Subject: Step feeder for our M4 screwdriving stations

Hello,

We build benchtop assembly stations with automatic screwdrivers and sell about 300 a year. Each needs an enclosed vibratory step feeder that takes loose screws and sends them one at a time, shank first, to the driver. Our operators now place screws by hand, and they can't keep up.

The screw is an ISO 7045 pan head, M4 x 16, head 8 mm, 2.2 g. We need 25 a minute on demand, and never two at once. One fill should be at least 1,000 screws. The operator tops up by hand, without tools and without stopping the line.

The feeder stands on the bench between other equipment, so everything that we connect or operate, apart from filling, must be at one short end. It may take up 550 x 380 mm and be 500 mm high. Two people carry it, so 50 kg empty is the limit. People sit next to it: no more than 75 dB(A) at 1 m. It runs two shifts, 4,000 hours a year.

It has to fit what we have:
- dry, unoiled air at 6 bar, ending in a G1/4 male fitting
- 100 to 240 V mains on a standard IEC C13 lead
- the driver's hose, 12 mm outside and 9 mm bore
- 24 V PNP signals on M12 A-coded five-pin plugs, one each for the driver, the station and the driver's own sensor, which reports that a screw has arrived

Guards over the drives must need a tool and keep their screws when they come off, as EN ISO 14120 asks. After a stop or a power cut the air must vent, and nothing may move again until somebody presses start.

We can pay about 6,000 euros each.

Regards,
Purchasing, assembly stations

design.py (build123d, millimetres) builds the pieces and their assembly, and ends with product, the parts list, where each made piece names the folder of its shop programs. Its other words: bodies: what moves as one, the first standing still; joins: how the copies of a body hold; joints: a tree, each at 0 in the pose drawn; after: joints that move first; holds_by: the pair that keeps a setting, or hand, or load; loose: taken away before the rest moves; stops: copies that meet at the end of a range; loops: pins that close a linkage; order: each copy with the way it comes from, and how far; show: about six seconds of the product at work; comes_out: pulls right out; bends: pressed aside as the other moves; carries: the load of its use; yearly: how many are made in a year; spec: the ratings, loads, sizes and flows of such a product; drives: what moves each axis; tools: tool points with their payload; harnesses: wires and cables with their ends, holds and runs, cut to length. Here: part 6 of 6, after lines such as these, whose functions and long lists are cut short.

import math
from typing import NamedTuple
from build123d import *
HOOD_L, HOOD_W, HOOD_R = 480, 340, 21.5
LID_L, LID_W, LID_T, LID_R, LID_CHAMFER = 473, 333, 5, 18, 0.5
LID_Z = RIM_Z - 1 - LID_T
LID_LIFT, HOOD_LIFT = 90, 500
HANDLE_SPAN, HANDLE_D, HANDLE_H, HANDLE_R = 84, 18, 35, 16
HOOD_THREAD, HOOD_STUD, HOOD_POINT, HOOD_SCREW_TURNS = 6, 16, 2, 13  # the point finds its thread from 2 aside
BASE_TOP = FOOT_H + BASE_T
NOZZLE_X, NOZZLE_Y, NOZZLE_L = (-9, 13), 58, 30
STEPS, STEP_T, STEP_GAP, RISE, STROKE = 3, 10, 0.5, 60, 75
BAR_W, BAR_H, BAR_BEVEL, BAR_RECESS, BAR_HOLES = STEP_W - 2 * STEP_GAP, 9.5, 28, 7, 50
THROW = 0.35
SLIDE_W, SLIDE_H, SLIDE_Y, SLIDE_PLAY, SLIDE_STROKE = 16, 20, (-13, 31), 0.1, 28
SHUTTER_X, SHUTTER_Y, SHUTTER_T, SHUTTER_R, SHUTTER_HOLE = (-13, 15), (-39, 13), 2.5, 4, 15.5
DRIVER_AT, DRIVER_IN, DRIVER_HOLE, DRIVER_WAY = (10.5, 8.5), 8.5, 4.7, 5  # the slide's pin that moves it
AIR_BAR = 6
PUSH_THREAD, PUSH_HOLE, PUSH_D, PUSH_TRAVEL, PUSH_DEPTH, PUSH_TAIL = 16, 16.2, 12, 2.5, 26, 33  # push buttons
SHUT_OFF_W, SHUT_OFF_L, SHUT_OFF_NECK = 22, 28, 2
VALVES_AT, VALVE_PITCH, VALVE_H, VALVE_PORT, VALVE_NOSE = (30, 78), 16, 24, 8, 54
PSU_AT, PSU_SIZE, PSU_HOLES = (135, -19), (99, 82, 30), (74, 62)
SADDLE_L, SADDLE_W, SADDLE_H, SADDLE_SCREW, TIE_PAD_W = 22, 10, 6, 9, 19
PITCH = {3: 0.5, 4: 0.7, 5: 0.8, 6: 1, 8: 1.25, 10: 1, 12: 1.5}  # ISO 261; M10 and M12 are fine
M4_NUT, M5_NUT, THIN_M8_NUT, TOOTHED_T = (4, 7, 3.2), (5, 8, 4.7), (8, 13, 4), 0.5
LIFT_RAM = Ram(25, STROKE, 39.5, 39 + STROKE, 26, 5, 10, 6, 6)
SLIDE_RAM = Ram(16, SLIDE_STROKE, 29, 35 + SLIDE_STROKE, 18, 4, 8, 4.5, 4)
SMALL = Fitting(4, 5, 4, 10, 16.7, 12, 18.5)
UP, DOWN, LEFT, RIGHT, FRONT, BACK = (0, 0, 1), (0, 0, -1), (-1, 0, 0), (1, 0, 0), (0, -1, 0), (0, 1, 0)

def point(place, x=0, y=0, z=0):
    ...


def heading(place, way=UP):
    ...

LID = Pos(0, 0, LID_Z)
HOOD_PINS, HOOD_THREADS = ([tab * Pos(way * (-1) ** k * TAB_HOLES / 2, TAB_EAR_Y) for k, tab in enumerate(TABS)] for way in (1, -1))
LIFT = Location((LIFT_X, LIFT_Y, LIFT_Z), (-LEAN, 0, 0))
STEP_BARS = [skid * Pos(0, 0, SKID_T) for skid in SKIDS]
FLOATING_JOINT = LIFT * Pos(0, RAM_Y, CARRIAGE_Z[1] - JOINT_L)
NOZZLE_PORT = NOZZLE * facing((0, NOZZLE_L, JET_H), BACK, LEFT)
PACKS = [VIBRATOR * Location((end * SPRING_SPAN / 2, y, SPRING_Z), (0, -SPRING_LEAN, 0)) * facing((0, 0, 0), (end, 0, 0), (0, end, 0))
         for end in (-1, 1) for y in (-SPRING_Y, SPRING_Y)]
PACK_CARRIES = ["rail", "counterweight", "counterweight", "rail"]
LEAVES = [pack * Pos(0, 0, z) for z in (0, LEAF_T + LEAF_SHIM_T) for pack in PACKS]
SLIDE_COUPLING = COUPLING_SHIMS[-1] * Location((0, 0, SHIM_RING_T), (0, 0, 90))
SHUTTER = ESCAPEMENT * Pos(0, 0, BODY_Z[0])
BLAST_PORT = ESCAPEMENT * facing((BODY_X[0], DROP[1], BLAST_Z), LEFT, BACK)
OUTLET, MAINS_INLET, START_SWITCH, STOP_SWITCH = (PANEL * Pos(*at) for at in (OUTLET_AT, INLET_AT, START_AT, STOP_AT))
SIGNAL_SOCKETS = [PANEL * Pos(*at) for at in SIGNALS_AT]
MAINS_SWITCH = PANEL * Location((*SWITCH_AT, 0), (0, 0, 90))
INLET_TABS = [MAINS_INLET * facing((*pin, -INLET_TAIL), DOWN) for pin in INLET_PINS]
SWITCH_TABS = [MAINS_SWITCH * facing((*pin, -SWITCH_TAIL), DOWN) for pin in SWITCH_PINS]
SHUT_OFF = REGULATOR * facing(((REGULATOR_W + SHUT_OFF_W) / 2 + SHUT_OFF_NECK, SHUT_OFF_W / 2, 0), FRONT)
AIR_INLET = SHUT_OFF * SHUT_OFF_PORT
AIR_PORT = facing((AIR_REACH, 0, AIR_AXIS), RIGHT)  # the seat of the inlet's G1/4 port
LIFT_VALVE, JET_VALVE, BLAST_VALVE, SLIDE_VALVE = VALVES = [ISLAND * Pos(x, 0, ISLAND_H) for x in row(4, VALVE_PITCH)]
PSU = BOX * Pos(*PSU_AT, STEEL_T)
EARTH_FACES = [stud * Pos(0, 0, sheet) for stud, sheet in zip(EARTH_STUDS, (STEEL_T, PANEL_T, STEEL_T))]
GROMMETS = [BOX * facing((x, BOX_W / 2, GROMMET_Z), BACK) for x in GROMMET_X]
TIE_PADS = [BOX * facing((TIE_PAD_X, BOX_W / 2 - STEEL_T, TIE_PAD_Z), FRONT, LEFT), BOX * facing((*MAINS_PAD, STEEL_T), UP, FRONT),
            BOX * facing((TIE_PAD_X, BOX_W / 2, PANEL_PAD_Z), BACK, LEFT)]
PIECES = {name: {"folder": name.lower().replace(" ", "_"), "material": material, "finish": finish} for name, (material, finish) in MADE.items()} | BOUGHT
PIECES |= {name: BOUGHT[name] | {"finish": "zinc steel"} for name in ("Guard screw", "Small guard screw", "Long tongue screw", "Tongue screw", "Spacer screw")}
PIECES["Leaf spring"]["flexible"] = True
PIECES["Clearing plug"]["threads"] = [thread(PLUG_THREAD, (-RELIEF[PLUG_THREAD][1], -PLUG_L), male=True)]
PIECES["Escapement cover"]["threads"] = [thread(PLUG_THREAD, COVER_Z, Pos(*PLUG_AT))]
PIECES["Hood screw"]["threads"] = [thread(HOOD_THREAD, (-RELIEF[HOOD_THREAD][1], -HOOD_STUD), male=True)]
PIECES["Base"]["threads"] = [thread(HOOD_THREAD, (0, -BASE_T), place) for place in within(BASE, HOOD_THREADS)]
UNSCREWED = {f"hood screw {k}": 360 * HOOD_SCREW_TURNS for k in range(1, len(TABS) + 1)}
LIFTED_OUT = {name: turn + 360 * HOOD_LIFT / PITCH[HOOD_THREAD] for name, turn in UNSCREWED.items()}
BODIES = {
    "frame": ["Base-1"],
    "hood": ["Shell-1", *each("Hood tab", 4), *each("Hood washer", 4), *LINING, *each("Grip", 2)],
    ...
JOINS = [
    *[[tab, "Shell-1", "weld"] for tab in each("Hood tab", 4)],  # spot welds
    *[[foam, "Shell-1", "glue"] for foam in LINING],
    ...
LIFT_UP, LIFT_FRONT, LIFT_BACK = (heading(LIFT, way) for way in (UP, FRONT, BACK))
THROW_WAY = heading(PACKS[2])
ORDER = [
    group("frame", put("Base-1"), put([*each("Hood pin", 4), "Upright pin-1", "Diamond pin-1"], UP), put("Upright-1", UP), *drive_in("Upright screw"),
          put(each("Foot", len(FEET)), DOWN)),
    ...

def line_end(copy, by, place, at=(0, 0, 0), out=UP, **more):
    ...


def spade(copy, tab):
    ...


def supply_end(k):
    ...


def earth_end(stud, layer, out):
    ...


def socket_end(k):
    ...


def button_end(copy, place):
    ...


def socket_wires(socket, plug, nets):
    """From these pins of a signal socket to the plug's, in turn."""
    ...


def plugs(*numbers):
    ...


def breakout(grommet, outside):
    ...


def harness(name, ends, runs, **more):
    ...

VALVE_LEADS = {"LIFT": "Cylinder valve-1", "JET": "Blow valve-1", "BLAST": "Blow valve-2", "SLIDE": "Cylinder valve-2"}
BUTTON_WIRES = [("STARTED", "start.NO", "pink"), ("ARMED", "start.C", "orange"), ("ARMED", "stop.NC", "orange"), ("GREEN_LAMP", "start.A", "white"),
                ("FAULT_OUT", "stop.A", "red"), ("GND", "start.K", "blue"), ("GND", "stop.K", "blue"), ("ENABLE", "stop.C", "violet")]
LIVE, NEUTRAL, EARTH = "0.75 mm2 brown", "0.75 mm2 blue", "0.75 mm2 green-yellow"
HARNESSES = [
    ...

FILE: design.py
    harness("Valve leads",
            {**{net: line_end(copy, "lead", valve, (0, 12 - VALVE_NOSE, VALVE_H + 4)) for (net, copy), valve in zip(VALVE_LEADS.items(), VALVES)}, **plugs(9, 10, 11, 12)},
            [["LIFT", 45, "outside"], ["JET", 35, "outside"], ["BLAST", 35, "outside"], ["SLIDE", 45, "outside"], ["outside", 38, point(GROMMETS[1]), "inside"],
             ["inside", 45, "J9"], ["inside", 40, "J10"], ["inside", 45, "J11"], ["inside", 50, "J12"]],
            holds={"outside": {"at": point(GROMMETS[1], 0, -16, 18), "along": [0, 1, 1]}, "inside": breakout(1, -14)},
            wires=[wire for k, net in enumerate(VALVE_LEADS, 9)
                   for wire in ([net, f"{net}.1", f"J{k}.1", "AWG24 red", 0.04], ["GND", f"{net}.2", f"J{k}.2", "AWG24 black", 0.04])]),
    harness("Signal leads", {"socket": socket_end(1), **plugs(13)},
            [{"via": ["socket", 60, "wall", 150, [125, -35, 88], [85, -80, 88], "J13"], "cover": "sleeve"}],
            holds={"wall": {"tie": "Tie pad-1", "at": point(TIE_PADS[0], z=SADDLE_H + 2.5), "along": LEFT}},
            wires=socket_wires("socket", "J13", {1: "SIGNAL_24V", 2: "READY", 3: "GND", 4: "DEMAND", 5: "FAULT"})),
    harness("Panel loom",
            {"station": socket_end(2), "sensor": socket_end(3), "start": button_end("Start switch-1", START_SWITCH), "stop": button_end("Stop switch-1", STOP_SWITCH),
             **plugs(16, 17, 18)},
            [["station", 60, "wall"], ["sensor", 70, "wall"], ["start", 125, [188, 42, 120], [190, 30, 72], "wall"], ["stop", 110, [190, 8, 122], [190, 6, 80], "wall"],
             {"via": ["wall", 140, [115, 12, 50], [88, 30, 58], point(GROMMETS[3], z=12), "inside"], "cover": "sleeve"},
             ["inside", 70, "J16"], ["inside", 42, "J17"], ["inside", 100, "J18"]],
            holds={"wall": {"tie": "Tie pad-3", "at": point(TIE_PADS[2], z=SADDLE_H + 3.5), "along": LEFT}, "inside": breakout(3, -8)},
            wires=[*socket_wires("station", "J16", {1: "SIGNAL_24V", 2: "EMPTY", 3: "GND", 4: "ENABLE"}),
                   *socket_wires("sensor", "J17", {1: "SIGNAL_24V", 4: "ARRIVED", 3: "GND"}),
                   *[[net, end, f"J18.{k}", f"AWG24 {colour}", 0.02] for k, (net, end, colour) in enumerate(BUTTON_WIRES, 1)]]),
    harness("24 V leads", {"minus": supply_end(3), "plus": supply_end(4), "bond": earth_end(0, 3, (-1, 1, 0)) | {"after": "Earth nut-1"}, **plugs(1)},
            [{"via": ["minus", 52, [193, -92, 66], "pair"], "cover": "sleeve"}, {"via": ["plus", 52, [193, -83, 66], "pair"], "cover": "sleeve"},
             {"via": ["pair", 115, "J1"], "cover": "twisted"}, ["pair", 130, [138, -62, 75], [134, -30, 60], "bond"]],
            holds={"pair": {"at": point(PSU, 25, -2, PSU_SIZE[2] + 6), "along": LEFT}},
            wires=[["24V_IN", "plus.1", "J1.1", "0.5 mm2 red", 1], ["GND", "minus.1", "J1.2", "0.5 mm2 black", 1], ["GND>PE", "minus.1", "bond.1", EARTH, 0]]),
    harness("Mains in",
            {"L": spade("Mains inlet-1", INLET_TABS[0]), "N": spade("Mains inlet-1", INLET_TABS[1]),
             "L switch": spade("Mains switch-1", SWITCH_TABS[2]), "N switch": spade("Mains switch-1", SWITCH_TABS[3])},
            [["L", 36, "inlet"], ["N", 26, "inlet"], {"via": ["inlet", 14, "switch"], "cover": "shrink"}, ["switch", 38, "L switch"], ["switch", 32, "N switch"]],
            holds={"inlet": {"at": [172, -92, 82], "along": BACK}, "switch": {"at": [172, -78, 82], "along": BACK}},
            wires=[["L", "L.1", "L switch.1", LIVE, 1], ["N", "N.1", "N switch.1", NEUTRAL, 1]]),

    harness("Mains out",
            {"L switch": spade("Mains switch-1", SWITCH_TABS[0]), "N switch": spade("Mains switch-1", SWITCH_TABS[1]), "L": supply_end(0), "N": supply_end(1)},
            [["L switch", 47, "switch"], ["N switch", 47, "switch"], {"via": ["switch", 44, "floor"], "cover": "sleeve"}, ["floor", 43, "L"], ["floor", 38, "N"]],
            holds={"switch": {"at": [194, -66, 52], "along": RIGHT}, "floor": {"tie": "Tie pad-2", "at": point(TIE_PADS[1], z=SADDLE_H + 2.5), "along": FRONT}},
            wires=[["L_ON", "L switch.1", "L.1", LIVE, 1], ["N_ON", "N switch.1", "N.1", NEUTRAL, 1]]),
    harness("Earth in",
            {"from": spade("Mains inlet-1", INLET_TABS[2]), "to": line_end("Earth stud-1", "ring M4", EARTH_FACES[0], (0, 0, TOOTHED_T), RIGHT, row=UP)},
            [["from", 160, [162, -90, 90], [172, -50, 76], [200, -30, 46], "to"]], wires=[["PE", "from.1", "to.1", EARTH, 0]]),
    *[harness(name, {"from": start, "to": stop}, [["from", *way, "to"]], wires=[["PE", "from.1", "to.1", EARTH, 0]], after="Earth nut-1") for name, start, stop, *way in (
        ("Supply earth", earth_end(0, 0, (1, -1, 0)), supply_end(2), 120, [218, -66, 41], [210, -96, 54]),
        ("Panel earth", earth_end(0, 1, (1, 1, 0)), earth_end(1, 0, RIGHT), 75),
        ("Cover earth", earth_end(0, 2, LEFT), earth_end(2, 0, LEFT), 240, [110, -25, 42], [90, -42, 70], [100, -85, 95], [130, -65, 97]),
    )],
]

# ---------------------------------------------------------------- product

SHOW = [
    {"move": {"air": 90, "mains": 16, "lid": LID_LIFT, **UNSCREWED}, "seconds": 0.8},
    {"move": {"lid": 0, "hood": HOOD_LIFT, **LIFTED_OUT}, "seconds": 1.2},
    *[{"move": {"start": travel}, "seconds": 0.15} for travel in (PUSH_TRAVEL, 0)],
    *[{"move": {"lift": STROKE * share, "slide": SLIDE_STROKE * out, "rail": 2 * THROW * (-1) ** k, "counterweight": -THROW * (-1) ** k}, "seconds": 0.4, "steady": True}
      for k, (share, out) in enumerate(2 * [(0.5, 1), (1, 1), (0.5, 0), (0, 0)])],
    {"move": {"hood": 0, **UNSCREWED, "rail": 0, "counterweight": 0, "air": 0, "mains": 0}, "seconds": 1},
    {"move": dict.fromkeys(UNSCREWED, 0), "seconds": 0.3},
]

product = {
    "name": "Enclosed step feeder for screws",
    "yearly": 300,
    "pieces": PIECES,
    "bodies": BODIES,
    "joins": JOINS,
    "joints": [
        {"name": "lift", "type": "slide", "on": "frame", "moves": "steps", "at": point(FLOATING_JOINT), "axis": LIFT_UP, "range": [0, STROKE]},
        {"name": "counterweight", "type": "slide", "on": "frame", "moves": "counterweight", "at": point(LEAVES[1]), "axis": THROW_WAY, "range": [-THROW, THROW]},
        {"name": "rail", "type": "slide", "on": "counterweight", "moves": "rail", "at": point(LEAVES[0]), "axis": THROW_WAY, "range": [-2 * THROW, 2 * THROW]},
        {"name": "slide", "type": "slide", "on": "frame", "moves": "slide", "at": point(SLIDE_COUPLING), "axis": FRONT, "range": [0, SLIDE_STROKE]},
        {"name": "shutter", "type": "slide", "on": "frame", "moves": "shutter", "at": point(SHUTTER), "axis": FRONT, "range": [0, SLIDE_STROKE]},
        {"name": "hood", "type": "slide", "on": "frame", "moves": "hood", "at": [0, 0, BASE_TOP], "axis": UP, "range": [0, HOOD_LIFT],
         "after": LIFTED_OUT, "comes_out": True, "holds_by": "hand"},
        *[{"name": name, "type": "screw", "on": "frame", "moves": name, "at": point(screw), "axis": UP, "pitch": PITCH[HOOD_THREAD], "range": [0, turn], "comes_out": True}
          for (name, turn), screw in zip(LIFTED_OUT.items(), HOOD_THREADS)],
        {"name": "lid", "type": "slide", "on": "hood", "moves": "lid", "at": point(LID), "axis": UP, "range": [0, HOOD_LIFT], "loose": True},
        {"name": "air", "type": "hinge", "on": "frame", "moves": "air knob", "at": point(SHUT_OFF, z=SHUT_OFF_L), "axis": RIGHT, "range": [0, 90],
         "holds_by": ["Shut-off valve-1", "Shut-off knob-1"]},
        {"name": "mains", "type": "hinge", "on": "frame", "moves": "rocker", "at": point(MAINS_SWITCH, z=1.1), "axis": heading(MAINS_SWITCH, BACK), "range": [0, 16],
         "holds_by": ["Mains switch-1", "Mains rocker-1"]},
        *[{"name": name, "type": "slide", "on": "frame", "moves": f"{name} button", "at": point(switch), "axis": LEFT, "range": [0, PUSH_TRAVEL]}
          for name, switch in (("start", START_SWITCH), ("stop", STOP_SWITCH))],
    ],
    "loops": [{"between": ["shutter", "slide"], "at": point(SHUTTER, *DRIVER_AT, SHUTTER_T / 2), "axis": UP}],
    "stops": [
        *[{"joint": "lift", "at": at, "between": ["Lift rod-1", "Lift cylinder-1"]} for at in (0, STROKE)],
        {"joint": "hood", "at": 0, "between": ["Hood tab-1", "Base-1"]},
        {"joint": "slide", "at": 0, "between": ["Slide rod-1", "Slide cylinder-1"]},
        {"joint": "slide", "at": SLIDE_STROKE, "between": ["Slide-1", "Stop screw-1"]},
    ],
    # Mass, shim, clamp and screws bend both leaves of a pack together; one pair for each leaf
    "bends": [pair for k, body in enumerate(PACK_CARRIES, 1)
              for pair in ([f"Leaf spring-{k}", BODIES[body][0]], [f"Leaf spring-{k + len(PACKS)}", f"Spring clamp-{k + len(PACKS)}"])],
    "drives": [
        # Rated at 70 % of the lift's push and of the slide's pull. Without air the lift sinks through its throttle onto the end cap
        {"joint": "lift", "by": ["Lift cylinder-1", "Lift rod-1"], "rated": 205, "peak": LIFT_RAM.thrust, "speed": 100, "brake": False},
        {"joint": "slide", "by": ["Slide cylinder-1", "Slide rod-1"], "rated": 63, "peak": SLIDE_RAM.thrust, "speed": 150, "brake": False},
        # The magnet pulls the two masses together with 9 N at 0.7 A; near resonance that keeps both at full throw
        {"joint": "rail", "by": ["Magnet core-1", "Armature-1"], "rated": 9, "peak": 19, "speed": 260, "brake": False},
    ],
    "tools": [{"on": "Step bar-7", "at": point(STEP_BARS[-1], z=BAR_H), "payload_kg": 4}],  # the lowest step pushes up through the whole fill
    "carries": [{"on": ["Hopper floor-1"], "newtons": 40}],
    "harnesses": HARNESSES,
    "order": ORDER,
    "show": SHOW,
    "spec": {
        "size": [None, HOOD_W, LID_Z + LID_T + HANDLE_H + HANDLE_D / 2],
        "grams": 40000,
        "volts": 230,
        "watts": 50,  # the supply's rating; it draws about 15
        "mates": [["Air inlet-1", "G1/4 port", point(AIR_INLET * AIR_PORT), RIGHT], ["Hose outlet-1", "push-in 12", point(OUTLET, z=13), RIGHT],
                  *[[f"Signal socket-{k}", "M12 female", point(socket, z=-5), RIGHT] for k, socket in enumerate(SIGNAL_SOCKETS, 1)]],
        # The last stretch of jet and blast, from their elbows; tubes and bought valves lie before them
        "flows": [{"of": "air", "bar": AIR_BAR, "in": point(NOZZLE_PORT, SMALL.reach - 2, 0, SMALL.axis), "out": point(NOZZLE_PORT, z=1 - NOZZLE_L), "bore": 1.2},
                  {"of": "air", "bar": AIR_BAR, "in": point(BLAST_PORT, SMALL.reach - 2, 0, SMALL.axis), "out": point(OUTLET, z=11), "bore": 1.5}],
        "work": [{"drive": "lift", "by": "fluid", "out": "lift", "travel": STROKE, "newtons": 40, "rated": LIFT_RAM.thrust},
                 {"drive": "slide", "by": "fluid", "out": "slide", "travel": SLIDE_STROKE, "newtons": 20, "rated": SLIDE_RAM.thrust}],
        # Each cylinder stalls on a jammed screw; the manifold's riser holds the full pressure
        "loads": [{"on": "Step bar-7", "newtons": LIFT_RAM.thrust, "way": heading(LIFT, DOWN)}, {"on": "Ramp-1", "newtons": SLIDE_RAM.thrust, "way": FRONT},
                  {"in": "Air manifold-1", "bar": AIR_BAR}],
    },
}
